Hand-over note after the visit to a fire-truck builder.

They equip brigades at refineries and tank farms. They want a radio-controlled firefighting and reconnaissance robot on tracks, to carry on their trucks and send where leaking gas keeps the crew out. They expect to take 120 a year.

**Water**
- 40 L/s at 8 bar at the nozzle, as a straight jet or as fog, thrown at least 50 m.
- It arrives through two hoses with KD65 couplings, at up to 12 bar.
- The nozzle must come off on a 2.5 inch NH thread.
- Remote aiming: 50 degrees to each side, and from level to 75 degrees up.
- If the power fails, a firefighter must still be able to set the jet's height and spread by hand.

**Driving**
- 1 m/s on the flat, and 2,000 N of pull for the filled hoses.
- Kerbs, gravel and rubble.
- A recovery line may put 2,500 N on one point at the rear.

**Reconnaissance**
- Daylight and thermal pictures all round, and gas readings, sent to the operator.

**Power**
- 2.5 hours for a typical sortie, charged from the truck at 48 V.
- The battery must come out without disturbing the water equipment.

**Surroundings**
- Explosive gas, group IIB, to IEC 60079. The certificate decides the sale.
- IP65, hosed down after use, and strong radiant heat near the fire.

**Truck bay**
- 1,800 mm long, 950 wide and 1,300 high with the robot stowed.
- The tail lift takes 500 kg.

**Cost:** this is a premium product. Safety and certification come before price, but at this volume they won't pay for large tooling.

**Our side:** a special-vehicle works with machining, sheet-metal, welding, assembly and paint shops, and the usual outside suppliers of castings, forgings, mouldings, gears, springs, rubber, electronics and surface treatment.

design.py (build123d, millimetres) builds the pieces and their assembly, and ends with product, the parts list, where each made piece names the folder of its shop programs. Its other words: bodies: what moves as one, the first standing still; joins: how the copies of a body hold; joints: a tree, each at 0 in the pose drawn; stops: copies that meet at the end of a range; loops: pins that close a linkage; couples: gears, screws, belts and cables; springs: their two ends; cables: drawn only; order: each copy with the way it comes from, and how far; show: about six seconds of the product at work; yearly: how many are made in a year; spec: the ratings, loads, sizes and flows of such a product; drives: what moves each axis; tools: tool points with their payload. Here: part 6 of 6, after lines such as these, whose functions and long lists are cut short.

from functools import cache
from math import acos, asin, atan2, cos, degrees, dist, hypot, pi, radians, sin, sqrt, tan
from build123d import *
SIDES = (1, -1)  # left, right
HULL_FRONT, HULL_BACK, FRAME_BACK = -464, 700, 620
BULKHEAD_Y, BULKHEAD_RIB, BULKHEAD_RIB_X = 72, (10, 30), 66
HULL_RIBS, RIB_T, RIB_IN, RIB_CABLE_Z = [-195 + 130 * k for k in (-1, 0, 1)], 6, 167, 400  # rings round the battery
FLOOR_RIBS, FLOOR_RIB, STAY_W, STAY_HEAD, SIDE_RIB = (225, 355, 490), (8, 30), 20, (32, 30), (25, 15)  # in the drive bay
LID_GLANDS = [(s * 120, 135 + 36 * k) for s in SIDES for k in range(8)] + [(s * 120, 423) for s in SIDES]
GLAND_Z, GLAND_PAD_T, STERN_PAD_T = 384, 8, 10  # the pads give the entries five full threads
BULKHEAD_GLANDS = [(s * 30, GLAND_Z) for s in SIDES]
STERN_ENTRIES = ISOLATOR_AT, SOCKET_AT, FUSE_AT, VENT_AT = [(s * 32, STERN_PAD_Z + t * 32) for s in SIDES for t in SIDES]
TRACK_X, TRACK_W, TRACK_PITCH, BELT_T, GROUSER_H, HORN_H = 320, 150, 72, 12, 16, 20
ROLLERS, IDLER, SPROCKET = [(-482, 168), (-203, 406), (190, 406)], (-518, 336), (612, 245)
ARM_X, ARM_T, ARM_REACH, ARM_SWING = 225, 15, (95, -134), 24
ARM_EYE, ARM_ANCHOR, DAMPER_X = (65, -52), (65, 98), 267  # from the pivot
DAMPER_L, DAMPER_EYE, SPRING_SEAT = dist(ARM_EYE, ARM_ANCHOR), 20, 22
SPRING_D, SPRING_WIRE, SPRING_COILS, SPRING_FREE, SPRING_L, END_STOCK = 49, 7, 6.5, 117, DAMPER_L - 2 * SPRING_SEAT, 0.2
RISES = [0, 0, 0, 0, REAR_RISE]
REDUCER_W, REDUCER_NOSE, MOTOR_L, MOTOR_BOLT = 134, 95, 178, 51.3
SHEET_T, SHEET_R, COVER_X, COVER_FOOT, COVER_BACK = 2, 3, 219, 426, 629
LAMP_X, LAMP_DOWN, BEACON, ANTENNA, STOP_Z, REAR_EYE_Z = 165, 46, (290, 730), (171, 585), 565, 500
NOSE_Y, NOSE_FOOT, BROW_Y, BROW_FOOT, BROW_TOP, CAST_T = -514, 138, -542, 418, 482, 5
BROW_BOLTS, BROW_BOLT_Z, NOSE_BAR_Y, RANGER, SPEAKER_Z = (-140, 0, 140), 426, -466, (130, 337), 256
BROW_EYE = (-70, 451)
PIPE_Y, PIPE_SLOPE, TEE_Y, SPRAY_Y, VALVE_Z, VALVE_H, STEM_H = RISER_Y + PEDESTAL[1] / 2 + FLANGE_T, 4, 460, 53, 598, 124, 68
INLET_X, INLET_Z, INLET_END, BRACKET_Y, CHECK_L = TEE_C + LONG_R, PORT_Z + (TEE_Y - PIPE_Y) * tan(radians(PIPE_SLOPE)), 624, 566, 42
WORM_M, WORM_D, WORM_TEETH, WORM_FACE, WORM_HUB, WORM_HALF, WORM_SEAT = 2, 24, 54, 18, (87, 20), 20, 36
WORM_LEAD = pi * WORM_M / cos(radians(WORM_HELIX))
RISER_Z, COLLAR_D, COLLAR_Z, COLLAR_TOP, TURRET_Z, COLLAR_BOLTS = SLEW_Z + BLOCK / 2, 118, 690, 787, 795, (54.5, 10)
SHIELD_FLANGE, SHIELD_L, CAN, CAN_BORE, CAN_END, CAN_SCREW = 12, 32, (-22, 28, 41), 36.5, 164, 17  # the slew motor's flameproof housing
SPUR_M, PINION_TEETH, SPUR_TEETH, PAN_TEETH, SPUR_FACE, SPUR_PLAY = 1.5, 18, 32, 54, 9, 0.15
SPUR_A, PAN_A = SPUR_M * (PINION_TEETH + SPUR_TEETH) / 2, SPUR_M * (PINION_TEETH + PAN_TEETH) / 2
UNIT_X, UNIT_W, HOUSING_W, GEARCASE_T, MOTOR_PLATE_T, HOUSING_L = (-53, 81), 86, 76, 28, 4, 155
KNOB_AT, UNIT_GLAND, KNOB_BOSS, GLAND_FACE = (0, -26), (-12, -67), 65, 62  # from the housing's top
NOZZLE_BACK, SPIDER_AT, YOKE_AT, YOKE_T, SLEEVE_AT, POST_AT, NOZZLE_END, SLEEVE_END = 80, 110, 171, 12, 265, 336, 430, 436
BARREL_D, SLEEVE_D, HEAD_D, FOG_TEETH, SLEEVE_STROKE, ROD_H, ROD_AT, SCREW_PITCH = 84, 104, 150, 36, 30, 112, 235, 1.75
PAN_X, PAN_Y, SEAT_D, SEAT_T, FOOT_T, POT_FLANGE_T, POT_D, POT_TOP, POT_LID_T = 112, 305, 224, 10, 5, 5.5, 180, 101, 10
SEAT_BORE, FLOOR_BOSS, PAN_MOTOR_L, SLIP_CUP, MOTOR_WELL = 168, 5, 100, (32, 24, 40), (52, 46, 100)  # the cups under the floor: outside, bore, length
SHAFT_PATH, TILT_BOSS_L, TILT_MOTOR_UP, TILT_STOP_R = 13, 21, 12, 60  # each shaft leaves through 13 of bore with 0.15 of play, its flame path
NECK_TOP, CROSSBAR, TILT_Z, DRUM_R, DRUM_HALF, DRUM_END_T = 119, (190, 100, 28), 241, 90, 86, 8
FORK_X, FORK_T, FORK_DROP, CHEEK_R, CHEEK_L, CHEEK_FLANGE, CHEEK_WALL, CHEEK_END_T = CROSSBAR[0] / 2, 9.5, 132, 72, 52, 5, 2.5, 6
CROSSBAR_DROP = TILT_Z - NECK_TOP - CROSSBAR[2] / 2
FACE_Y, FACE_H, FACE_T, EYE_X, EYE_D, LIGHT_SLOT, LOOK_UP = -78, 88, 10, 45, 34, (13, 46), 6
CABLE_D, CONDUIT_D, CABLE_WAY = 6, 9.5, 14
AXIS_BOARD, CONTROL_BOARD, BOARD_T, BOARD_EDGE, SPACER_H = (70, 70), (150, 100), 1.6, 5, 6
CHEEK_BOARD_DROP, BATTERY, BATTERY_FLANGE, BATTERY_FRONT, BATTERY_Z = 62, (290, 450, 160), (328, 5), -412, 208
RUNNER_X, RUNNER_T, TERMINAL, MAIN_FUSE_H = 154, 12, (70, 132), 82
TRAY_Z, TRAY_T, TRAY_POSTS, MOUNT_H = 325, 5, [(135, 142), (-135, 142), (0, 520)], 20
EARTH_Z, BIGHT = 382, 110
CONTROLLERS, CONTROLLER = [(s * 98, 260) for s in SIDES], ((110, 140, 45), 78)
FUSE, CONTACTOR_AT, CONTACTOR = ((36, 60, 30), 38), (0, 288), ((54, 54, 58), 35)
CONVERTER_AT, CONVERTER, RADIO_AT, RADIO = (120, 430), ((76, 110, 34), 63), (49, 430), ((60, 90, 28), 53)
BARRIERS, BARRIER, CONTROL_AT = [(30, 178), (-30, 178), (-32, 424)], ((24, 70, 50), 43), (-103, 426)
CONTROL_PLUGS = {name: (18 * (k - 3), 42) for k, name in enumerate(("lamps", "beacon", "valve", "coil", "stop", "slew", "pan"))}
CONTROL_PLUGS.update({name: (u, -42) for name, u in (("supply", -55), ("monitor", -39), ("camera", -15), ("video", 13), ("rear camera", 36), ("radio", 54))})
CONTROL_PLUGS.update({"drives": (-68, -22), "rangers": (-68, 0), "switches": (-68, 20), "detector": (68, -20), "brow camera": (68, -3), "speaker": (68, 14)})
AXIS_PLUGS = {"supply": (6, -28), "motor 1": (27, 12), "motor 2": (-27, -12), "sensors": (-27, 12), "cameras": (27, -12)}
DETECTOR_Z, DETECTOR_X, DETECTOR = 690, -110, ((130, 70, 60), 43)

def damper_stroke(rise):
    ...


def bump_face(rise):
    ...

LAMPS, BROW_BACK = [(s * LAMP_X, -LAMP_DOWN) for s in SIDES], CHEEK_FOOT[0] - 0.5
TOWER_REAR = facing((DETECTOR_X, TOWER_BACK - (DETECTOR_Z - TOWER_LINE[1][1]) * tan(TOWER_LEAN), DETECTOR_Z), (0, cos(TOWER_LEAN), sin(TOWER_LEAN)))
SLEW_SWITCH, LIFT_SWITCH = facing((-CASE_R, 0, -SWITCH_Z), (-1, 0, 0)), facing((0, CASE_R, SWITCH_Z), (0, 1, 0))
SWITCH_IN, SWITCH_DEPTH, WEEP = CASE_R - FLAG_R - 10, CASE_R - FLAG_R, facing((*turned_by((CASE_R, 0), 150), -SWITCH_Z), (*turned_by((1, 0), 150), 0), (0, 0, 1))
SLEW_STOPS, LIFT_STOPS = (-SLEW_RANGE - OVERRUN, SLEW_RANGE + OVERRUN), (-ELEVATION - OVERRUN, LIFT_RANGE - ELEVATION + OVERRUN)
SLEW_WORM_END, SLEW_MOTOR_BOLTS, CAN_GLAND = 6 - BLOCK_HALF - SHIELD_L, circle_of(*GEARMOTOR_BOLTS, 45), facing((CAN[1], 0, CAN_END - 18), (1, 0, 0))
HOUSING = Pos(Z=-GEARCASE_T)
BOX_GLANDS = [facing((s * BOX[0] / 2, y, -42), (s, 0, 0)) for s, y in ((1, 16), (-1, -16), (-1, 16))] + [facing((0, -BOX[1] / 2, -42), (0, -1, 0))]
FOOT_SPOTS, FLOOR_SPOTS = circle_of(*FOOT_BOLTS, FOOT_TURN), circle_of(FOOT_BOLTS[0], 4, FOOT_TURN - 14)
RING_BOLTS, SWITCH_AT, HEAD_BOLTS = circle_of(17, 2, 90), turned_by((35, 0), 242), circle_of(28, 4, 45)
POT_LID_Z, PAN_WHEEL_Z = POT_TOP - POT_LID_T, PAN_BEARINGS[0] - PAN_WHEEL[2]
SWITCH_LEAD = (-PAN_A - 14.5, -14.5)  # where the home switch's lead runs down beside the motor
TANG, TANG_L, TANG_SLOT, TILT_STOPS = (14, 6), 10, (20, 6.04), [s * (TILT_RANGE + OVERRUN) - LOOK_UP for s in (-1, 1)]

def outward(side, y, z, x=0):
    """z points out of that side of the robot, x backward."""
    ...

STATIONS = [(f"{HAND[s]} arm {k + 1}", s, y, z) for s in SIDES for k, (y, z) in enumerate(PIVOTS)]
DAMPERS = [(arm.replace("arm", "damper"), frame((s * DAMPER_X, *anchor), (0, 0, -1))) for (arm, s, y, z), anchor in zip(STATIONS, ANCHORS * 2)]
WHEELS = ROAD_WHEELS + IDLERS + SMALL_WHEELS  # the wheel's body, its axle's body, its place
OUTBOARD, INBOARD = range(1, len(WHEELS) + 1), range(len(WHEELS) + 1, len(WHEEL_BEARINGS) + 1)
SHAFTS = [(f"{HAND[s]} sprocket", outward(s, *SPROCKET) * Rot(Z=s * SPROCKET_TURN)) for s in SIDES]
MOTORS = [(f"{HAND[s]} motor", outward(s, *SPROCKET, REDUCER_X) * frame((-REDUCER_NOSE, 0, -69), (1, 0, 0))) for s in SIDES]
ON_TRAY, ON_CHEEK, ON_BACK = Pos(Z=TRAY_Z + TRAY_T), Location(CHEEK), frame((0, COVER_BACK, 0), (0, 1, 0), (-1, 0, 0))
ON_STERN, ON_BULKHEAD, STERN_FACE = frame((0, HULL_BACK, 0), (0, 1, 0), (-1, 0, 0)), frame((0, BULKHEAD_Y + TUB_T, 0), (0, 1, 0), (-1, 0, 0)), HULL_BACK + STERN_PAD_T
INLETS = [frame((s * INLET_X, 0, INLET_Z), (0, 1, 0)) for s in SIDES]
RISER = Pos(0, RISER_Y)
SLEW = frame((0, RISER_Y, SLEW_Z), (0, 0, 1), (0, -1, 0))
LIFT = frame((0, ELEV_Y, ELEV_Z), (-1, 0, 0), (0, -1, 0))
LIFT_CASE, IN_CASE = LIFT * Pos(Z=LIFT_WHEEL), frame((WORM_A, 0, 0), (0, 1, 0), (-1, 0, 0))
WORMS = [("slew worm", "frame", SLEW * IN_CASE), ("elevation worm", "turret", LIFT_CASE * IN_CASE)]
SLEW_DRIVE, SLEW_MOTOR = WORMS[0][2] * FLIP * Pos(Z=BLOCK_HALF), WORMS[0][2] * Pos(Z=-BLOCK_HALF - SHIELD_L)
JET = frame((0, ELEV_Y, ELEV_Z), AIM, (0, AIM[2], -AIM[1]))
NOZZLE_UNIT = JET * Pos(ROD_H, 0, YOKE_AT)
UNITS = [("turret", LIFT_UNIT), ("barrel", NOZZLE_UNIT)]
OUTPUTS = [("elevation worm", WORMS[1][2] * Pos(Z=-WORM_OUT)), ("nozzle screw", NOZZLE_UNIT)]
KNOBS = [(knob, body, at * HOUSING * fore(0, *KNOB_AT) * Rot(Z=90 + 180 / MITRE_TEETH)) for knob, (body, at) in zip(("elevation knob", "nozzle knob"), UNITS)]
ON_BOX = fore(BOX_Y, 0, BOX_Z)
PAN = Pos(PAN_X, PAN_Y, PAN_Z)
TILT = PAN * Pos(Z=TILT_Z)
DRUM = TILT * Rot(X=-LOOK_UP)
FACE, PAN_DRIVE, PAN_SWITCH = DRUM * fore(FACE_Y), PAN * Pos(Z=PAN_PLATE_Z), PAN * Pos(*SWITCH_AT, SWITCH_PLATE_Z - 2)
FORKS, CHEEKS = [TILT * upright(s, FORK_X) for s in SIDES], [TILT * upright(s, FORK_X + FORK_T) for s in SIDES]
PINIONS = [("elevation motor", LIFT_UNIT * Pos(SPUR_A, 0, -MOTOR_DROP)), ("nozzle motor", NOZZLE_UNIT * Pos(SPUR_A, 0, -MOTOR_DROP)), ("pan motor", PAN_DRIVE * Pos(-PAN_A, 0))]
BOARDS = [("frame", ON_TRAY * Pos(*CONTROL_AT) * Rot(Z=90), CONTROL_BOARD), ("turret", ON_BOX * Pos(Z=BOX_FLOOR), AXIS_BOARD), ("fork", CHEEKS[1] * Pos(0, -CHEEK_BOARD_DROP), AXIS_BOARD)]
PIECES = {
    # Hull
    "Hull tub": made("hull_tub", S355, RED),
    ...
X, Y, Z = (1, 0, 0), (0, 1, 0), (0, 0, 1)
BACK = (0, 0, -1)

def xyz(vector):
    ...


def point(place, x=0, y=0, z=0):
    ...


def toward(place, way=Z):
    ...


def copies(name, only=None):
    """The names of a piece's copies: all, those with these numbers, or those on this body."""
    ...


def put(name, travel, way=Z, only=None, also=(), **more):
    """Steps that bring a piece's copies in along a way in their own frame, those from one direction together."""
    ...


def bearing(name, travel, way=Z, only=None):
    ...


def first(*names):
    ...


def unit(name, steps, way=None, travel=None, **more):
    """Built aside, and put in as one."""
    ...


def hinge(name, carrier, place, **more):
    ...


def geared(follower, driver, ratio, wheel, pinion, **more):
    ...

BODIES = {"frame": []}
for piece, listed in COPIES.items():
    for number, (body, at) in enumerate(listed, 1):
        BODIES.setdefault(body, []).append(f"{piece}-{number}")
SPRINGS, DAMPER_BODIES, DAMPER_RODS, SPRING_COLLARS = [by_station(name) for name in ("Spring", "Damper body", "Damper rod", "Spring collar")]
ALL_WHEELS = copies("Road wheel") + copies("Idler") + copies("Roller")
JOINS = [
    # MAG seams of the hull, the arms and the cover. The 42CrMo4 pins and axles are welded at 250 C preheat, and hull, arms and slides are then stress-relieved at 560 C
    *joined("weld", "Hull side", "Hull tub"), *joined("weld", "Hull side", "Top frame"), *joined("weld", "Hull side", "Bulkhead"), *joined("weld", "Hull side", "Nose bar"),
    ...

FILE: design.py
JOINTS = [
    *[hinge(body, "frame", outward(1, *SPROCKET, s * TRACK_X)) for s, (body, at) in zip(SIDES, SHAFTS)],
    *[hinge(body, "frame", at) for body, at in MOTORS],
    # An arm's range starts with its damper at full length; the last arms' springs hold them there until the jet's recoil has moved three fifths of the robot's weight onto them
    *[hinge(arm, "frame", outward(1, y, z, s * DAMPER_X), range=[0, ARM_SWING]) for arm, s, y, z in STATIONS],
    *[hinge(damper, "frame", at * Rot(Y=90), range=[-7.5, 7.5]) for damper, at in DAMPERS],  # each follows its arm through 7.5 degrees, to one side only
    *[{"name": damper + " rod", "type": "slide", "on": damper, "moves": damper + " rod", "at": point(at, z=bump_face(rise)), "axis": toward(at, BACK), "range": [0, damper_stroke(rise)]}
      for (damper, at), rise in zip(DAMPERS, RISES * 2)],
    *[hinge(wheel, carrier, outward(1, at.position.Y, at.position.Z, at.position.X)) for wheel, carrier, at in WHEELS],
    hinge("slew", "frame", RISER * Pos(Z=COLLAR_Z), moves="turret", range=list(SLEW_STOPS)),
    hinge("elevation", "turret", LIFT_CASE, moves="barrel", range=list(LIFT_STOPS)),
    {"name": "sleeve", "type": "slide", "on": "barrel", "moves": "sleeve", "at": point(JET, z=POST_AT), "axis": toward(JET), "range": [0, SLEEVE_STROKE]},
    *[hinge(worm, case, at) for worm, case, at in WORMS],
    hinge("nozzle screw", "barrel", NOZZLE_UNIT),
    *[hinge(knob, body, at * Pos(Z=KNOB_BOSS - 20)) for knob, body, at in KNOBS],
    *[hinge(body, carrier, at) for carrier, (body, at) in zip(("turret", "barrel", "frame"), PINIONS)],
    hinge("pan", "frame", PAN * Pos(Z=POT_TOP), moves="fork"),
    hinge("tilt", "fork", TILT * outward(-1, 0, 0), moves="head", range=TILT_STOPS),
]

COUPLES = [
    *[geared(motor, sprocket, 25, f"Reducer input-{k}", f"Reducer output-{k}", unit=True) for k, ((motor, _), (sprocket, _)) in enumerate(zip(MOTORS, SHAFTS), 1)],
    *[{"follows": wheel, "drive": SHAFTS[k][0], "between": [copy, f"Sprocket-{k + 1}"], "belt": f"Track-{k + 1}"} for copy, (wheel, carrier, at) in zip(ALL_WHEELS, WHEELS) for k in [int(at.position.X < 0)]],
    geared("slew worm", "slew", -WORM_TEETH, "Slew worm-1", "Slew wheel-1"),
    geared("elevation worm", "elevation", -WORM_TEETH, "Lift worm-1", "Lift wheel-1"),
    geared("elevation motor", "elevation worm", -SPUR_TEETH / PINION_TEETH, "Pinion-1", "Spur wheel-1"),
    geared("nozzle screw", "sleeve", -360 / SCREW_PITCH, "Lead screw-1", "Push rod-1"),
    geared("nozzle motor", "nozzle screw", -SPUR_TEETH / PINION_TEETH, "Pinion-2", "Spur wheel-2"),
    *[geared(knob, output, -1, f"Mitre gear-{k + 2}", f"Mitre gear-{k}") for k, ((knob, body, _), (output, _)) in enumerate(zip(KNOBS, OUTPUTS), 1)],
    geared("pan motor", "pan", -PAN_TEETH / PINION_TEETH, "Pinion-3", "Pan wheel-1"),
]


def side_drive(k, s):
    one, two, four, six = (k,), (2 * k - 1, 2 * k), range(4 * k - 3, 4 * k + 1), range(6 * k - 5, 6 * k + 1)
    motor = [f"Motor {part}-{k}" for part in ("stator", "rotor", "brake", "encoder")]
    return [
        *unit(f"gear motor {k}", [*first(*[f"Reducer {part}-{k}" for part in ("case", "output", "input")]), {"put": motor, "from": [0, -1, 0], "travel": 60}, *put("Motor screw", 35, only=four)],
              path=[[-s * 45, 0, 0], [0, 0, 30], [0, -115, 0], [0, 0, 270]]),
        *put("Reducer screw", 35, only=six), *unit(f"cartridge {k}", [*first(f"Cartridge-{k}"), *put("Cartridge seal", 35, BACK, one)], (s, 0, 0), 35), *put("Cartridge screw", 45, only=six),
        *unit(f"shaft {k}", [*first(f"Drive shaft-{k}"), *bearing("Shaft", 160, BACK, two[:1]), *bearing("Shaft", 90, Z, two[1:]), *put("Reducer key", 10, only=one)], (s, 0, 0), 210),
        *unit(f"seal {k}", [*first(f"Seal cover-{k}"), *put("Shaft seal", 12, only=one)], (s, 0, 0), 70), *put("Seal cover screw", 25, only=four), *put("Sprocket key", 10, only=one),
        *unit(f"sprocket {k}", [*first(f"Sprocket hub-{k}"), *put("Sprocket", 40, only=one)], (s, 0, 0), 55), *put("Hub washer", 10, only=one), *put("Hub screw", 30, only=one),
        *unit(f"idler slide {k}", [*first(f"Idler slide-{k}"), *put("Idler axle", 30, only=one)], (s, 0, 0), 60),
    ]


def station(k, s):
    one, two, spring, collar = (k,), (2 * k - 1, 2 * k), SPRINGS[k - 1], SPRING_COLLARS[k - 1]
    return [
        *unit(f"arm {k}", [*first(f"Swing arm-{k}"), *put("Pivot tube", 30, only=one), *put("Stub axle", 20, only=one), *put("Eye pin", 20, only=one), *put("Pivot bush", 35, only=two),
                           *put("Pivot seal", 6, only=two), *put("Grease nipple", 8, only=one)], (s, 0, 0), 190),
        *unit(f"damper {k}", [*first(DAMPER_BODIES[k - 1], DAMPER_RODS[k - 1]), {"put": [spring], "from": list(Z), "travel": 180}, {"put": [collar], "from": list(Z), "travel": 40}], (s, 0, 0), 60),
    ]


def on_rail(k, rail):
    return [*first(rail), *put("Guard boss", 10, only=range(4 * k - 3, 4 * k + 1)), *put("Rail flap", 10, only=(k,)), *put("Flap screw", 20, only=(k,)), *put("Flap nut", 12, only=(k,))]


def motor_on_plate(k, plate, motor):
    return [*first(plate), {"put": motor, "from": toward(PINIONS[k - 1][1], BACK), "travel": 25}, *put("Gearmotor screw", 14, only=range(4 * k - 3, 4 * k + 1)), *put("Pinion", 20, BACK, (k,)), *put("Pinion screw", 12, only=(k,))]


def red_unit(k):
    """What goes on behind a gear case."""
    one, back = (k,), toward(UNITS[k - 1][1], BACK)
    housing = [*first(f"Drive housing-{k}"), *put("Knob bush", 45, only=one), *put("Knob seal", 6, only=one), *put("Knob shaft", 65, only=one), *put("Knob key", 30, only=(2 * k - 1, 2 * k)),
               *[{"put": [copy], "path": [xyz(Vector(toward(KNOBS[k - 1][2], BACK)) * 20), xyz(Vector(back) * -50)]} for copy in (f"Mitre gear-{k + 2}", f"Knob circlip-{k}")],
               *put("Hand knob", 25, only=one), *put("Knob nut", 12, only=one), *put("Unit gland", 15, only=one), *put("Rating plate", 10, only=one), *put("Rating plate screw", 12, only=range(4 * k - 3, 4 * k + 1))]
    return [*put("Output sleeve", 50, BACK, one), *put("Small key", 4, only=(2 * k - 1, 2 * k)), *put("Spur wheel", 40, only=one),
            *unit(f"motor {k}", motor_on_plate(k, f"Motor plate-{k}", [f"Gearmotor-{k + 1}", f"Gearmotor shaft-{k + 1}"]), back, 25), *put("Motor plate screw", 14, only=range(3 * k - 2, 3 * k + 1)),
            *put("Mitre gear", 25, BACK, one), *put("Spur nut", 12, only=one), *put("Unit seal", 135, BACK, one), *unit(f"housing {k}", housing, back, 135), *put("Housing screw", 30, only=range(4 * k - 3, 4 * k + 1))]


def worm_in(k, name):
    one = (k,)
    return [*put(name, 80, BACK, lead=WORM_LEAD, at=point(WORMS[k - 1][2])), *bearing("Worm", 60, BACK, (2 * k - 1,)), *bearing("Worm", 20, Z, (2 * k,)),
            *put("Worm cap", 10, only=one), *put("Worm cap screw", 16, only=range(4 * k - 3, 4 * k + 1))]


def home_switch(k):
    return [*put("Home switch", 20, only=(k,)), *put("Switch nut", 32, only=(k,))]


def board_on(k, name, only=None):
    four = range(4 * k - 3, 4 * k + 1)
    return [*put("Board spacer", 70, only=four), *put(name, 70, only=only), *put("Board screw", 70, only=four)]


HULL_ORDER = [
    *first("Hull tub-1"), *put("Hull rib", 30, Y), *[{"put": [rail], "path": [[-s * 30, 0, 0], [0, 0, 70], [0, -520, 0]]} for rail, s in zip(copies("Battery rail"), SIDES)],
    *put("Floor rib", 280, Y), *put("Stay head", 15), *put("Tray post", 280), *put("Bulkhead", 280, Y), *put("Bulkhead rib", 280), *put("Gland pad", 15), *put("Front frame", 30, Y), *put("Tow eye", 30, X), *put("Stern pad", 15),
    *put("Hull side", 30, Z, (1,)), *put("Hull side", 30, BACK, (2,)), *put("Nose bar", 30, BACK), *put("Roller beam", 50, (-1, 0, 0)), *put("Battery lug", 210, Y),
    *put("Drive pad", 20), *put("Pivot boss", 15), *put("Anchor pad", 15, Z, range(1, 6)), *put("Anchor pad", 15, BACK, range(6, 11)), *put("Anchor pin", 20), *put("Slide pad", 15, Z, (1,)), *put("Slide pad", 15, BACK, (2,)), *put("Jack lug", 15, X),
    *put("Top frame", 30), *put("Side rib", 280), *put("Ballast bar", 280), *put("Battery lid", 20), *put("Monitor support", 20), *put("Roller pad", 15), *put("Roller axle", 15), *put("Brow bracket", 20), *put("Cover lug", 60, Y),
]
GEAR_ORDER = [
    *put("Pivot pin", 20), *put("Isolator", 35), *put("Charge socket", 35), *put("Fuse block", 35), *put("Breather", 20, only=(3,)), *[step for k, s in enumerate(SIDES, 1) for step in side_drive(k, s)],
    *put("Slide washer", 10), *put("Slide bolt", 50), *put("Jack nut", 10), *[{"put": [bolt], "path": [[0, 70, 0], [s * 200, 0, 0]]} for bolt, s in zip(copies("Jack bolt"), SIDES)],
    *[step for k, (arm, s, y, z) in enumerate(STATIONS, 1) for step in station(k, s)], *put("Damper nut", 20),
    *bearing("Wheel", 120, only=INBOARD), *bearing("Idler", 120), *put("Wheel spacer", 105), *put("Road wheel", 130), *put("Idler", 130), *put("Roller", 130),
    *bearing("Wheel", 35, only=OUTBOARD), *put("Wheel nut", 20), *put("Hub cap", 20), *put("Wheel cover", 15),
    *unit("left rail", on_rail(1, "Left rail-1"), X, 150), *unit("right rail", on_rail(2, "Right rail-1"), (-1, 0, 0), 150), *put("Rail screw", 25),
]
ELECTRIC_ORDER = [
    {"put": copies("Bulkhead gland"), "path": [[0, 60, 0], [0, 0, 90]]}, {"put": copies("Rib grommet"), "path": [[0, -20, 0], [0, 0, -90], [0, -450, 0]]},
    *unit("battery", [*first("Battery-1"), *put("Main fuse", 20), *put("Fuse screw", 14)], (0, -1, 0), 600), *put("Battery screw", 120),
    *unit("battery hatch", [*first("Battery hatch-1"), *put("Hatch seal", 10, BACK), *put("Breather", 20, only=(1, 2))], (0, -1, 0), 90), *put("Hatch screw", 70), {"put": copies("Earth screw"), "path": [[0, -24, 0], [0, 0, 60]]}, *put("Rubber mount", 130),
    *unit("tray", [*first("Tray-1"), *[step for name in ("Motor controller", "Contactor", "Converter", "Radio", "Barrier") for step in put(name, 60)], *put("Unit screw", 70), *board_on(1, "Control board")], Z, 110),
    *put("Tray screw", 110), *put("Lid seal", 10), *unit("drive lid", [*first("Drive lid-1"), *put("Lid gland", 15), *put("Monitor gland", 15)], Z, 20), *put("Lid screw", 30), *put("Lid stay washer", 10), *put("Lid stay screw", 40),
]
WATER_ORDER = [
    *put("Pedestal", 20), *put("Guide bush", 20), *put("Drain valve", 16), *put("Water seal", 10, only=(1, 2)), *put("Bracket spacer", 20),
    *unit("pipework", [*first("Main pipe-1"), *put("Spray riser", 15), *put("Pipe flange", 15, BACK), *put("Tee", 15), *put("Inlet elbow", 15), *put("Pipe bracket", 30, Y), *put("Inlet stub", 25)], path=[[0, 5, 0], [0, 0, 120]]),
    *put("Pipe screw", 28), *put("Bracket screw", 30),
    *unit("slew gear", [*first("Slew case-1"), *unit("slew wheel", [*first("Slew wheel-1"), *put("Home flag", 15, BACK, (1,))], Z, 45), *worm_in(1, "Slew worm"),
                        *unit("slew motor", [*first("Slew motor plate-1"), *put("Gearmotor", 25, BACK, (1,), ["Gearmotor shaft"]), *put("Slew motor screw", 40)], toward(SLEW_DRIVE), 35),
                        *put("Slew plate screw", 20), *put("Slew motor housing", 145), *put("Slew housing screw", 14), *put("Small gland", 15, only=(2,)), *home_switch(1)], Z, 20),
    *unit("riser", [*first("Riser flange-1"), *put("Riser", 15)], Z, 15), *put("Tie screw", 165),
]
COVER_ORDER = [
    *unit("nose", [*first("Nose-1"), *put("Speaker cover", 15), *put("Speaker", 15, BACK), *put("Speaker screw", 14), *put("Ranger", 30), *put("Ranger nut", 25)], (0, -1, 0), 70), *put("Nose screw", 16),
    *unit("cover", [*first("Cover deck-1"), *put("Tower hood", 20), *put("Rear hood", 20, Y), *put("Left cover", 20), *put("Right cover", 20), *put("Camera seat", 15), *put("Clinch nut", 8),
                    *put("Headlamp", 50, also=["Headlamp lens"]), *put("Headlamp ring", 45), *put("Beacon", 20, also=["Beacon dome"]), *put("Antenna", 20), *put("Lock nut", 14, only=(1, 2, 3)),
                    *put("Stop button", 35), *put("Rear camera", 20), *put("Panel nut", 30), *put("Gas detector", 20), *put("Detector screw", 10)], Z, 380), *put("Cover screw", 16),
    *unit("brow", [*first("Brow-1"), *put("Brow camera", 20), *put("Lock nut", 14, only=(6,)), *put("Visor", 15), *put("Visor screw", 20)], (0, -1, 0), 140), *put("Brow screw", 20),
    *unit("deck plate", [*first("Deck plate-1"), *put("Plinth", 15), *put("Plinth screw", 14)], Z, 220),
    *unit("hatch", [*first("Tower hatch-1"), *put("Hatch gland", 15), *put("Lock nut", 12, only=(4, 5))], (0, -1, 0), 20), *put("Panel screw", 14),
    *put("Spray valve", 20), *put("Spray stem", 20), *put("Spray nozzle", 20), *put("Check valve", 30), *put("Hose coupling", 30),
]
NOZZLE_ORDER = [
    *first("Nozzle body-1"), *unit("stem", [*first("Spider-1"), *put("Baffle stem", 10), *put("Spider screw", 25)], toward(JET, BACK), 360),
    *put("Sleeve seal", 40, in_place="opened"),
    *unit("actuator", [*first("Nozzle yoke-1"), *bearing("Worm", 15, BACK, (5,)), *put("Lead screw", 65), *put("Rod tube", 110), *put("Tube screw", 30), *put("Gear case", 55, BACK, (2,))], toward(JET, BACK), 110),
    *put("Yoke screw", 25), *put("Case screw", 25),
    *unit("swivel nut", [*first("Nozzle nut-1"), *put("Nozzle lug", 15), *put("Nozzle gasket", 35)], toward(JET, BACK), 35), *put("Nozzle lock screw", 12), *red_unit(2),
    *unit("push rod", [*first("Push rod-1"), *put("Rod seal", 45, BACK, in_place="opened")], toward(JET), 90),
    *unit("sleeve", [*first("Nozzle sleeve-1"), *put("Sleeve post", 10)], toward(JET), 180), *put("Post screw", 85), *put("Baffle", 25), *put("Baffle screw", 35),
]
MONITOR_ORDER = [
    *unit("collar", [*first("Collar-1"), *put("Collar ring", 10, BACK), *put("Collar ring screw", 20), *put("Grease plug", 12)], Z, 115),
    *bearing("Swivel", 100, only=(1,)), *put("Slew spacer", 90), *bearing("Swivel", 30, only=(2,)), *put("Ring nut", 20, only=(1,)),
    *unit("waterway", [*first("Turret flange-1"), *put("Slew spindle", 30, BACK), *put("Riser elbow", 15), *put("Loop pipe", 15), *put("Return bend", 15), *put("Lift flange", 15, BACK)], Z, 280), *put("Turret screw", 20),
    *put("Water seal", 30, BACK, (3,), in_place="opened"), *put("Back seal", 20, BACK, in_place="opened"),
    *unit("elevation gear", [*first("Outlet elbow-1"), *put("Lift spindle", 15), *put("Outlet adaptor", 15), *put("Shield seal", 40, in_place="opened"),
                             *put("Lift shield", 115), *bearing("Swivel", 110, only=(3,)), *put("Lift key", 10), *unit("lift wheel", [*first("Lift wheel-1"), *put("Home flag", 15, BACK, (2,))], toward(LIFT), 100),
                             *put("Lift spacer", 80), *put("Lift case", 110), *bearing("Swivel", 40, only=(4,)), *put("Ring nut", 30, only=(2,)),
                             *worm_in(2, "Lift worm"), *put("Worm spacer", 75, BACK), *put("Worm neck", 75), *put("Neck screw", 30), *put("Gear case", 55, BACK, (1,)), *put("Neck foot screw", 18),
                             *red_unit(1), *home_switch(2)], X, 40),
    *put("Lift screw", 28), *put("Drive stay", 60, (-1, 0, 0)), *put("Stay washer", 10), *put("Stay screw", 16),
    *unit("nozzle", NOZZLE_ORDER, toward(JET), 40),  # only its swivel nut turns
    *unit("box", [*first("Monitor box-1"), *board_on(2, "Axis board", (1,)), *put("Box lug", 10, BACK), *put("Box lug screw", 20),
                  *unit("box bracket", [*first("Box bracket-1"), *put("Bracket web", 10, (0, -1, 0))], BACK, 10), *put("Box foot screw", 18), *put("Box gland", 15), *put("Small gland", 15, only=(1,)), *put("Box seal", 10),
                  *unit("box lid", [*first("Box lid-1"), *put("Box window", 10, BACK)], (0, -1, 0), 15), *put("Box screw", 25)], Y, 60), *put("Box bracket screw", 28),
]
CAMERA_ORDER = [
    *first("Pan pot-1"), *put("Pan flange", 10, BACK), *put("Pot lid", 10),
    *unit("pan hub", [*first("Pan hub-1"), *bearing("Pan", 55, only=(1,)), *put("Pan spacer", 45), *bearing("Pan", 20, only=(2,))], BACK, 100), *put("Pan hub screw", 90),
    *put("Pan seal", 10), *put("Pan spindle", 90), *put("Small key", 4, only=(5,)),
    *put("Pan post", 90, BACK), *unit("pan switch", [*first("Pan switch plate-1"), *home_switch(3)], BACK, 90), *put("Pan wheel", 50, BACK), *put("Pan nut", 25), *put("Short pan post", 50, BACK),
    *unit("pan motor", motor_on_plate(3, "Pan motor plate-1", ["Pan motor-1", "Pan motor shaft-1"]), BACK, 50), *put("Pan post washer", 5), *put("Pan post screw", 85),
    *unit("pan floor", [*first("Pan floor-1"), *put("Slip cup", 10, BACK), *put("Motor well", 10, BACK), *put("Slip stator", 40, also=["Slip rotor"]), *put("Slip washer", 5), *put("Slip screw", 12),
                        *put("Floor gland", 15), *put("Floor seal", 40)], BACK, 130), *put("Floor screw", 14),
    *put("Crossbar", 10), *put("Crossbar screw", 35), *put("Ferrule", 15),
    *unit("drum", [*first("Camera face-1"), *put("Window guard", 10), *put("Drum shell", 180, X), *put("Driven end", 10), *put("Drum ring", 15), *put("Tilt stop", 10),
                   *[{"put": copies(name), "path": [xyz(Vector(toward(FACE, BACK)) * back), [-180, 0, 0]]} for name, back in
                     (("Camera window", 40), ("Fill light", 40), ("Thermal window", 40), ("Zoom camera", 21.5), ("Thermal camera", 30))],
                   {"put": copies("Camera screw"), "path": [xyz(Vector(toward(FACE, BACK)) * 30), [-180, 0, 0]]}, *put("Drum seal", 10), *put("Cable end", 10), *put("Drum screw", 20)], Z, 30),
    *[step for k, s in enumerate(SIDES, 1) for step in unit(f"fork plate {k}", [*first(f"Fork plate-{k}"), *put("Tilt boss", 15, only=(k,))], (s, 0, 0), 30)], *bearing("Tilt", 12), *put("Fork screw", 25),
    *put("Tilt motor post", 15), *put("Tilt motor", 15, also=["Tilt shaft"]), *put("Tilt motor screw", 25), *board_on(3, "Axis board", (2,)), *put("Cheek seal", 50), *put("Camera cheek", 50), *put("Cheek screw", 16),
]
# The drive bay opens with monitor, main, couplings and tracks in place: brow, spray valve and deck plate come off, the cover lifts past the plinth and goes aft,
# a spanner frees the lid's bolts under the pipework, and the lid follows the cover
ORDER = [*HULL_ORDER, *GEAR_ORDER, *ELECTRIC_ORDER, *WATER_ORDER, *COVER_ORDER, *MONITOR_ORDER, *unit("camera", CAMERA_ORDER, Z, 140),
         *[{"put": [copy], "path": [[0, 0, 22], [2 * x, 2 * y, 0]]} for name in ("Foot washer", "Foot screw") for copy, (x, y) in zip(copies(name), FOOT_SPOTS)],
         {"put": copies("Track"), "in_place": "wound"},  # the endless tracks are levered on with the idlers drawn back; they are then tensioned and the slide bolts tightened
         *put("Left guard", 20), *put("Right guard", 20), *put("Guard screw", 20)]


def lead(d, finish, *route, radius=None):
    """A cable round the corners of a route; a body's name in the route carries the points that follow it."""
    corners, body = [], "frame"
    for item in route:
        if isinstance(item, str):
            body = item
        else:
            corners.append((body, Vector(item)))
    legs = [b - a for (_, a), (_, b) in zip(corners, corners[1:])]
    slopes = [0, *[tan(radians(a.get_angle(b)) / 2) for a, b in zip(legs, legs[1:])], 0]
    through = [(*corners[0], legs[0])]
    for k, (body, corner) in enumerate(corners[1:-1], 1):
        reach = slopes[k] * min(radius or 3.5 * d, *[legs[j].length / (slopes[j] + slopes[j + 1] + 1e-9) for j in (k - 1, k)])
        through += [(body, corner - legs[k - 1].normalized() * reach, legs[k - 1]), (body, corner + legs[k].normalized() * reach, legs[k])]
    through.append((*corners[-1], legs[-1]))
    through = [a for a, b in zip(through, through[1:]) if (a[1] - b[1]).length > 1] + through[-1:]
    return {"d": d, "finish": finish, "through": [[body, xyz(at), xyz(way.normalized())] for body, at, way in through]}


def plug(name, up=0):
    return point(BOARDS[0][1], *CONTROL_PLUGS[name], SPACER_H + BOARD_T + up)


def to_plug(name, z):
    return [(*plug(name)[:2], z), plug(name)]


def through_lid(number, source, out, z=398, rise=497):
    """From the control board's plug or a unit in the drive bay, round a bight, and up through a lid gland, whose outer half unplugs."""
    (x, y), start = LID_GLANDS[number], plug(source) if isinstance(source, str) else source
    lane, back = 50 if start[0] > 0 else -50, start[1] + BIGHT if start[1] < FLOOR_RIBS[0] else FRAME_BACK - 52
    return [start, (*start[:2], z), (lane, back - 45, z), (lane, back, z), (x * 1.15, back, z), (x, y, z), (x, y, rise), *out]


def at_unit(at, x, y, z):
    return (at[0] + x, at[1] + y, TRAY_Z + TRAY_T + z)


def into_housing(k):
    """From outside a red unit's gland to its motor."""
    place, (x, z) = UNITS[k][1] * HOUSING, UNIT_GLAND
    return [point(place, x, -GLAND_FACE - 62, z), point(place, x, 0, z), point(place, SPUR_A - 17.5, 0, z)]


def into_box(k, name, out):
    gland = ON_BOX * Location(BOX_GLANDS[k])
    return [point(gland, z=out), point(gland, z=-16), point(BOARDS[1][1], *AXIS_PLUGS[name], SPACER_H + BOARD_T + 4)]


def in_cheek(k, x, y, z):
    return point(CHEEKS[k], x, y, z)


def cheek_plug(name, up=0):
    return point(BOARDS[2][1], *AXIS_PLUGS[name], SPACER_H + BOARD_T + up)


def at_stern(entry, x=0, z=0, out=34):
    """From the inner end of a unit in the stern, straight forward."""
    return [(entry[0] + x, STERN_FACE - 26 - way, entry[1] + z) for way in (0, out)]


def in_drum(y, z, *route):
    """From the cheek through the hollow trunnion."""
    return [point(TILT, -FORK_X - FORK_T - 34, y, z), point(TILT, -DRUM_HALF - 12, y, z), "head", point(TILT, -EYE_X - 26.5, y, z), *route]


PLUS, MINUS, SHEATH, SAFE, EARTH, CONDUIT = "red rubber", "black rubber", "grey rubber", "blue rubber", "green rubber", "stainless steel"
STUD, BAY_Y, BRAKE_Y = FUSE[0][1] / 3, BULKHEAD_Y + 30, SPROCKET[0] - REDUCER_NOSE - MOTOR_L - 45
POLE_Y, POLE_Z, FUSE_Z = BATTERY_FRONT - 25, BATTERY_Z + TERMINAL[1], BATTERY_Z + MAIN_FUSE_H
RIB_WAY = [[(x, HULL_RIBS[0] - 35, RIB_CABLE_Z), (x, HULL_RIBS[2] + 35, RIB_CABLE_Z), (x, BULKHEAD_Y - 40, z), (x, BULKHEAD_Y + 52, z)] for x, z in BULKHEAD_GLANDS]
NOSE_WAY = [[(s * 145, 60, 490), (s * 145, -340, 460), (s * 120, -420, 449), (s * 112, -492, 449), (s * 114, -494, 400), (s * RANGER[0], -498, 372), (s * RANGER[0], -498, RANGER[1] + 9)] for s in SIDES]
ANTENNA_WAY = [[(s * 80, 385, 497), (s * 60, 420, 478), (s * 60, 530, 478), (s * 60, 530, 598), (s * 120, ANTENNA[1], 598), (s * (ANTENNA[0] - 8), ANTENNA[1], 598)] for s in SIDES]
EARTHS = [y - FLOOR_RIB[0] / 2 - 2.5 for y in FLOOR_RIBS]

# 48 V, 125 A: battery (+) - main fuse on the battery - isolator - contactor - both motor controllers; the return goes back to battery (-). 25 mm2, and 16 to each controller.
# Behind the isolator the fuse block in the stern branches off: 15 A to the converter, 25 A from the charge socket.
# 24 V, 15 A: converter - control board, where each branch has its own self-resetting fuse: lamps 2 A, beacon, rear camera, brow camera and monitor box 0.5 A, valve and radio 1 A, barriers 0.2 A,
# controllers' logic 1 A, brakes 3 A, camera head 1.1 A and tilt 0.75 A (under the slip ring's 2 A), and 5 A for each of the stop button's two motor contacts. CAN links it to both axis boards and both controllers.
# Each track motor takes its three phases (80 A peak), its brake (24 V 1 A) and its encoder from its own controller, one cable each.
# Slew (3.6 A at most) and pan (0.36 A) motors with their encoders and home switches: the control board's two bridges.
# Elevation (3.6 A) and sleeve (0.7 A, which is 700 N) motors with their encoders, and the elevation switch behind its Zener limiter: the axis board in the monitor box.
# Tilt motor (0.7 A), cameras and light: the axis board in the camera's cheek, through the slip ring. Tilt and sleeve find their zero by running onto a stop at that current.
# Video: two Ethernet pairs from each camera pass the boards' plugs and the slip ring to the radio's switch. Sound: the radio drives the control board's 5 W amplifier, and hears the detector's microphone.
# Barriers: left ranger; right ranger and slew switch; gas detector and its microphone. Each barrier, and the tray, is bonded to the hull with 4 mm2.
# One contact of the stop button feeds the contactor's coil and the slew, pan and tilt bridges, the second the monitor's bridges. The third, in series with the contactor's auxiliary contact,
# is the only supply of the two brakes: they fall in with the button or the contactor, whatever the controllers do. Cameras and encoder counts stay alive.
# Before the jet is lowered under 12 degrees, plus the slope that the inclinometer reads, the sleeve is run back to fog, which takes a third off the recoil: a stop leaves the monitor in a pose that stands.
# The control board's inclinometer raises and centres the jet once the hull pitches or rolls 3 degrees under it, and narrows the slew on a slope.
CABLES = [
    # 48 V
    lead(9.5, PLUS, (TERMINAL[0], POLE_Y, POLE_Z - 12), (TERMINAL[0], POLE_Y, FUSE_Z), (STUD + 4, POLE_Y, FUSE_Z)),
    lead(9.5, PLUS, (-STUD, POLE_Y, FUSE_Z + 4), (-STUD, POLE_Y, RIB_CABLE_Z), *RIB_WAY[0], (80, 172, GLAND_Z), (80, 490, GLAND_Z), (ISOLATOR_AT[0] + 6, 570, 370), *at_stern(ISOLATOR_AT, 6, 2, 60)[::-1]),
    lead(9.5, PLUS, *at_stern(ISOLATOR_AT, -6, 2, 70), (26, 540, GLAND_Z), (26, 335, GLAND_Z), at_unit(CONTACTOR_AT, 0, 22, 54)),
    *[lead(7, PLUS, at_unit(CONTACTOR_AT, s * 4, -18, 54), at_unit(CONTACTOR_AT, s * 40, -18, 58), at_unit(CONTACTOR_AT, s * 64, -18, CONTROLLER[0][2])) for s in SIDES],
    lead(9.5, MINUS, (-TERMINAL[0], POLE_Y, POLE_Z + 12), (-TERMINAL[0], POLE_Y, RIB_CABLE_Z), *RIB_WAY[1], (-66, 164, 360), (-66, 190, 360)),
    lead(7, MINUS, (-43, 236, 340), (43, 236, 340)),
    lead(5, PLUS, *at_stern(ISOLATOR_AT, 0, -8), *at_stern(FUSE_AT, 6, -4)[::-1]),
    lead(5, PLUS, *at_stern(SOCKET_AT, 0, 6), *at_stern(FUSE_AT, -6, -4)[::-1]),
    lead(5, MINUS, *at_stern(SOCKET_AT, 0, -6), (-20, 560, SOCKET_AT[1]), (-20, 95, SOCKET_AT[1] + 60), (-70, 95, 340), (-70, 190, 340)),
    lead(4, PLUS, *at_stern(FUSE_AT, 0, 6, 60), (FUSE_AT[0], 560, 345), at_unit(CONVERTER_AT, 0, 110, 15), at_unit(CONVERTER_AT, 0, 55, 15)),
    lead(4, MINUS, (125, 330, 350), at_unit(CONVERTER_AT, 13, -55, 20)),
    # Earth bonds
    *[lead(4, EARTH, (s * 4, EARTHS[0], EARTH_Z), at_unit(at, -s * 12, 24, 44)) for s, at in zip(SIDES, BARRIERS)],
    lead(4, EARTH, (-4, EARTHS[1], EARTH_Z), (-26, EARTHS[1], EARTH_Z), (-26, EARTHS[1], TRAY_Z + TRAY_T)),
    lead(4, EARTH, (-4, EARTHS[2], EARTH_Z), at_unit(BARRIERS[2], 6, 56, 46), at_unit(BARRIERS[2], 6, 35, 46)),
    # Track drives
    *[lead(11, "orange rubber", (s * 95, 190, 352), (s * 95, BAY_Y, 352), (s * 30, BAY_Y, 200), (s * 30, 400, 245), (s * 69, 400, 245)) for s in SIDES],
    *[lead(5, SHEATH, (s * x, 190, 356), (s * x, 108, 356), (s * x, 108, z), (s * x, y, z)) for s in SIDES for x, y, z in ((112, BRAKE_Y, 205), (112 + 8, BRAKE_Y - 18, 265))],
    lead(4, SHEATH, *to_plug("drives", 356)[::-1], (plug("drives")[0], 330, 356)), lead(4, SHEATH, (-43, 236, 352), (43, 236, 352)),
    # 24 V and signals on the tray
    *[lead(d, finish, at_unit(at, -14, y, size[0][2]), at_unit(at, -14, y, 60), *to_plug(name, 390))
      for d, finish, at, size, y, name in ((5, PLUS, CONVERTER_AT, CONVERTER, -25, "supply"), (5, SHEATH, RADIO_AT, RADIO, 9, "video"), (4, SHEATH, RADIO_AT, RADIO, 25, "radio"))],
    *[lead(4, SHEATH, *to_plug("rangers", 368)[::-1], (-70, 339, 368), at_unit(at, s * 5, 161, 38), at_unit(at, s * 5, 35, 38)) for s, at in zip(SIDES, BARRIERS)],
    lead(3, SHEATH, *to_plug("switches", 362)[::-1], (-100, 339, 362), at_unit(BARRIERS[1], -5, 161, 32), at_unit(BARRIERS[1], -5, 35, 32)),
    lead(4, SHEATH, *to_plug("detector", 364)[::-1], at_unit(BARRIERS[2], -4, 70, 34), at_unit(BARRIERS[2], -4, 35, 34)),
    lead(4, SHEATH, at_unit(CONTACTOR_AT, -20, 27, 44), (-40, 350, 382), *to_plug("coil", 382)),
    # Under the cover
    *[lead(CABLE_D, MINUS, *through_lid(k, "lamps", [(s * LAMP_X, 40, 540), point(ON_CHEEK, *lamp, -90), point(ON_CHEEK, *lamp, -42)])) for k, s, lamp in zip((0, 8), SIDES, LAMPS)],
    *[lead(CABLE_D, SAFE, *through_lid(k, at_unit(at, 0, -10, 50), way, 401)) for k, at, way in zip((1, 9), BARRIERS, NOSE_WAY)],

    lead(CABLE_D, MINUS, *through_lid(16, "speaker", [(158, 380, 497), (158, -340, 460), (100, -420, 449), (75, -488, 449), (75, -488, SPEAKER_Z), (25, -488, SPEAKER_Z)], 380)),
    lead(CABLE_D, MINUS, *through_lid(17, "brow camera", [(-158, 380, 497), (-158, 40, 470), (-110, -60, 455), (-100, -420, 449), (BROW_EYE[0], -490, BROW_EYE[1]), (BROW_EYE[0], BROW_Y + 12, BROW_EYE[1])], 380)),
    lead(CABLE_D, SAFE, *through_lid(13, at_unit(BARRIERS[2], 0, -25, 50), [point(Location(TOWER_REAR), 0, 0, -130), point(Location(TOWER_REAR), 0, 0, -SHEET_T - DETECTOR[0][2])], 401, 600)),
    lead(CABLE_D, MINUS, *through_lid(3, "beacon", [(150, BEACON[0], BEACON[1]), (COVER_X - 12, *BEACON)], 392, 600)),
    lead(CABLE_D, MINUS, *through_lid(11, "valve", [(-41, 207, 614), (-41, 110, 614), (-41, 95, 628), (-41, SPRAY_Y + 25, 628)], 392, 560)),
    lead(CABLE_D, MINUS, *through_lid(12, "slew", [(-190, 200, 505), *[point(SLEW_DRIVE * Location(CAN_GLAND), z=z) for z in (120, 17.5 - CAN[1])]], 386)),
    lead(CABLE_D, SAFE, *through_lid(10, at_unit(BARRIERS[1], 0, 10, 50), [(-70, 150, 550), (-70, -110, 550), *[point(SLEW * Location(SLEW_SWITCH), z=z) for z in (80, 30 - SWITCH_IN)]], 399, 500)),
    *[lead(CABLE_D, MINUS, *through_lid(k, at_unit(RADIO_AT, s * 8, -30, 28), way, 378)) for k, s, way in zip((6, 14), SIDES, ANTENNA_WAY)],
    lead(CABLE_D, MINUS, *through_lid(7, "stop", [(75, 400, 497), (30, 430, 474), (20, 530, 474), (0, 530, STOP_Z), (0, COVER_BACK - 28, STOP_Z)], 372)),
    lead(CABLE_D, MINUS, *through_lid(15, "rear camera", [(-75, 400, 497), (-30, 430, 474), (-10, 520, 474), (0, 555, REAR_EYE_Z), (0, COVER_BACK - 14, REAR_EYE_Z)], 372)),
    # Monitor, in metal conduit
    lead(CONDUIT_D, CONDUIT, *through_lid(2, "monitor", [(41, 207, 614), (41, 84, 614), (160, 30, 588), (150, -72, 588), (78, -132, 612), (0, -130, 668)], 382, 540), "turret", *into_box(3, "supply", 60), radius=40),
    lead(CONDUIT_D, CONDUIT, "turret", *into_housing(0)[::-1], (-122, -562, 830), (-172, -490, 846), (-176, -420, 846), (-140, -380, 846), (-60, -384, 846), (40, -372, 852), (96, -270, 860), (130, -130, 879), *into_box(0, "motor 1", 30)[1:], radius=90),
    lead(CONDUIT_D, CONDUIT, "barrel", *into_housing(1)[::-1], (122, -420, 950), "turret", (40, -440, 884), (0, -400, 862), (-40, -345, 836), (-105, -262, 832), (-126, -190, 847), *into_box(1, "motor 2", 62), radius=70),
    lead(CABLE_D, SAFE, "turret", *[point(LIFT_CASE * Location(LIFT_SWITCH), z=z) for z in (30 - SWITCH_IN, 48)], (-110, -300, 1000), (-118, -190, 920), *into_box(2, "sensors", 50)),
    # Camera
    lead(CABLE_D, MINUS, *through_lid(4, "pan", [point(PAN, -PAN_A, 0, -165), point(PINIONS[2][1], z=-MOTOR_PLATE_T - PAN_MOTOR_L)], 395, 560)),
    lead(3, MINUS, point(PAN_SWITCH, z=30), point(PAN, *SWITCH_AT, 85), point(PAN, -42, -25, 85), point(PAN, *SWITCH_LEAD, 85), point(PAN, *SWITCH_LEAD, -55), point(PINIONS[2][1], -12.5, -12.5, 4 - PAN_MOTOR_L)),
    lead(CABLE_D, MINUS, *through_lid(5, "camera", [point(PAN, z=-100), point(PAN, z=-24)], 389, 560)),
    lead(5, SHEATH, "fork", point(PAN, z=PAN_WHEEL_Z + 6), point(TILT, z=-CROSSBAR_DROP + 3), in_cheek(1, 0, 3 - CROSSBAR_DROP, 34), in_cheek(1, 0, -72, 34), cheek_plug("supply", 4)),
    lead(4, SHEATH, "fork", cheek_plug("motor 2", 4), cheek_plug("motor 2", 40), in_cheek(1, 0, -3 - CROSSBAR_DROP, 42), in_cheek(1, 0, -3 - CROSSBAR_DROP, -20),
         *[in_cheek(0, 0, y, TILT_MOTOR_UP + 20) for y in (-3 - CROSSBAR_DROP, -96)]),
    lead(4, SHEATH, "fork", cheek_plug("cameras", 4), cheek_plug("cameras", 34), *in_drum(-3.5, 0)[:-1], point(TILT, -EYE_X - 23, -3.5)),
    lead(4, SHEATH, "fork", cheek_plug("cameras", 4), cheek_plug("cameras", 29), *in_drum(2, -3, point(DRUM, -EYE_X - 26.5, 0, -45), point(DRUM, EYE_X, 0, -45), point(DRUM, EYE_X, 0, -23))),
    lead(3, SHEATH, "fork", cheek_plug("sensors", 4), cheek_plug("sensors", 34), *in_drum(2, 3, point(DRUM, -EYE_X - 26.5, 0, 45), point(DRUM, 0, 0, 45), point(FACE, z=-40), point(FACE, z=-14))),
]

product = {
    "name": "Explosion-proof firefighting tracked robot",
    "yearly": 120,
    "pieces": PIECES,
    "bodies": BODIES,
    "joins": JOINS,
    "joints": JOINTS,
    "couples": COUPLES,
    "loops": [{"between": [damper + " rod", arm], "at": point(at, z=DAMPER_L + rise), "axis": list(X)} for (damper, at), (arm, s, y, z), rise in zip(DAMPERS, STATIONS, RISES * 2)],
    "springs": [{"copy": spring, "from": [damper, point(at, z=SPRING_SEAT)], "to": [damper + " rod", point(at, z=SPRING_SEAT + SPRING_L + rise)]} for spring, (damper, at), rise in zip(SPRINGS, DAMPERS, RISES * 2)],
    "stops": [*[{"joint": arm, "at": ARM_SWING, "between": [rod, body]} for (arm, s, y, z), rod, body in zip(STATIONS, DAMPER_RODS, DAMPER_BODIES)],
              *[{"joint": joint, "at": at, "between": pair} for joint, ends, pair in (("slew", SLEW_STOPS, ["Home flag-1", "Slew case-1"]), ("elevation", LIFT_STOPS, ["Home flag-2", "Lift case-1"]),
                                                                                      ("tilt", TILT_STOPS, ["Tilt stop-1", "Fork plate-1"])) for at in ends],
              {"joint": "sleeve", "at": 0, "between": ["Nozzle sleeve-1", "Nozzle body-1"]}, {"joint": "sleeve", "at": SLEEVE_STROKE, "between": ["Post screw-1", "Nozzle body-1"]}],
    # Slew, elevation, sleeve and tilt hold by their self-locking worms and lead screw; the pan axis is upright, and has no weight to hold
    "drives": [*[{"joint": body, "by": [f"Motor stator-{k}", f"Motor rotor-{k}"], "rated": 140, "peak": 210, "speed": 720, "brake": True} for k, (body, at) in enumerate(SHAFTS, 1)],
               {"joint": "slew", "by": ["Gearmotor-1", "Gearmotor shaft-1"], "rated": 53, "peak": 75, "speed": 24, "brake": False},
               {"joint": "elevation", "by": ["Gearmotor-2", "Gearmotor shaft-2"], "rated": 80, "peak": 130, "speed": 10, "brake": False},
               {"joint": "sleeve", "by": ["Gearmotor-3", "Gearmotor shaft-3"], "rated": 500, "peak": 700, "speed": 3.5, "brake": False},
               {"joint": "pan", "by": ["Pan motor-1", "Pan motor shaft-1"], "rated": 5, "peak": 5, "speed": 10, "brake": False},
               {"joint": "tilt", "by": ["Tilt motor-1", "Tilt shaft-1"], "rated": 4, "peak": 6, "speed": 10, "brake": False}],
    "tools": [{"on": "Nozzle body-1", "at": point(JET, z=NOZZLE_END), "payload_kg": 1.2}],  # the water in the nozzle
    "cables": CABLES,
    "order": ORDER,
    "show": [{"move": {"left sprocket": 240, "right sprocket": 240, "pan": 40}, "seconds": 1.5},
             {"move": {"slew": 35, "elevation": 45, "tilt": 25}, "seconds": 1.5},
             {"move": {"sleeve": SLEEVE_STROKE, "slew": -35, "pan": -40}, "seconds": 2},
             {"move": {"sleeve": 0, "slew": 0, "elevation": 0, "pan": 0, "tilt": 0}, "seconds": 1.5}],
    "spec": {"grams": 491000,
             "size": [1590, 833, 1145], "volts": 48, "run_hours": 2.5, "ip": 65,
             "watts": 1100,  # the mean of a sortie; both track motors at their rating take 4.6 kW
             "loads": [{"on": "Nozzle body-1", "newtons": 1600, "way": toward(JET, BACK), "at": point(JET, z=NOZZLE_END)},  # the recoil of 40 L/s at 8 bar
                       {"on": "Tow eye-1", "newtons": 2500, "way": list(Y)}, {"in": "Main pipe-1", "bar": 12}],
             "flows": [{"of": "water", "bar": 8, "in": point(INLETS[0], z=INLET_END + CHECK_L + 10), "out": point(JET, 20, 0, NOZZLE_END - 15), "bore": 36}]},  # the round bore that 40 L/s needs; in the nozzle the passage is a ring
}
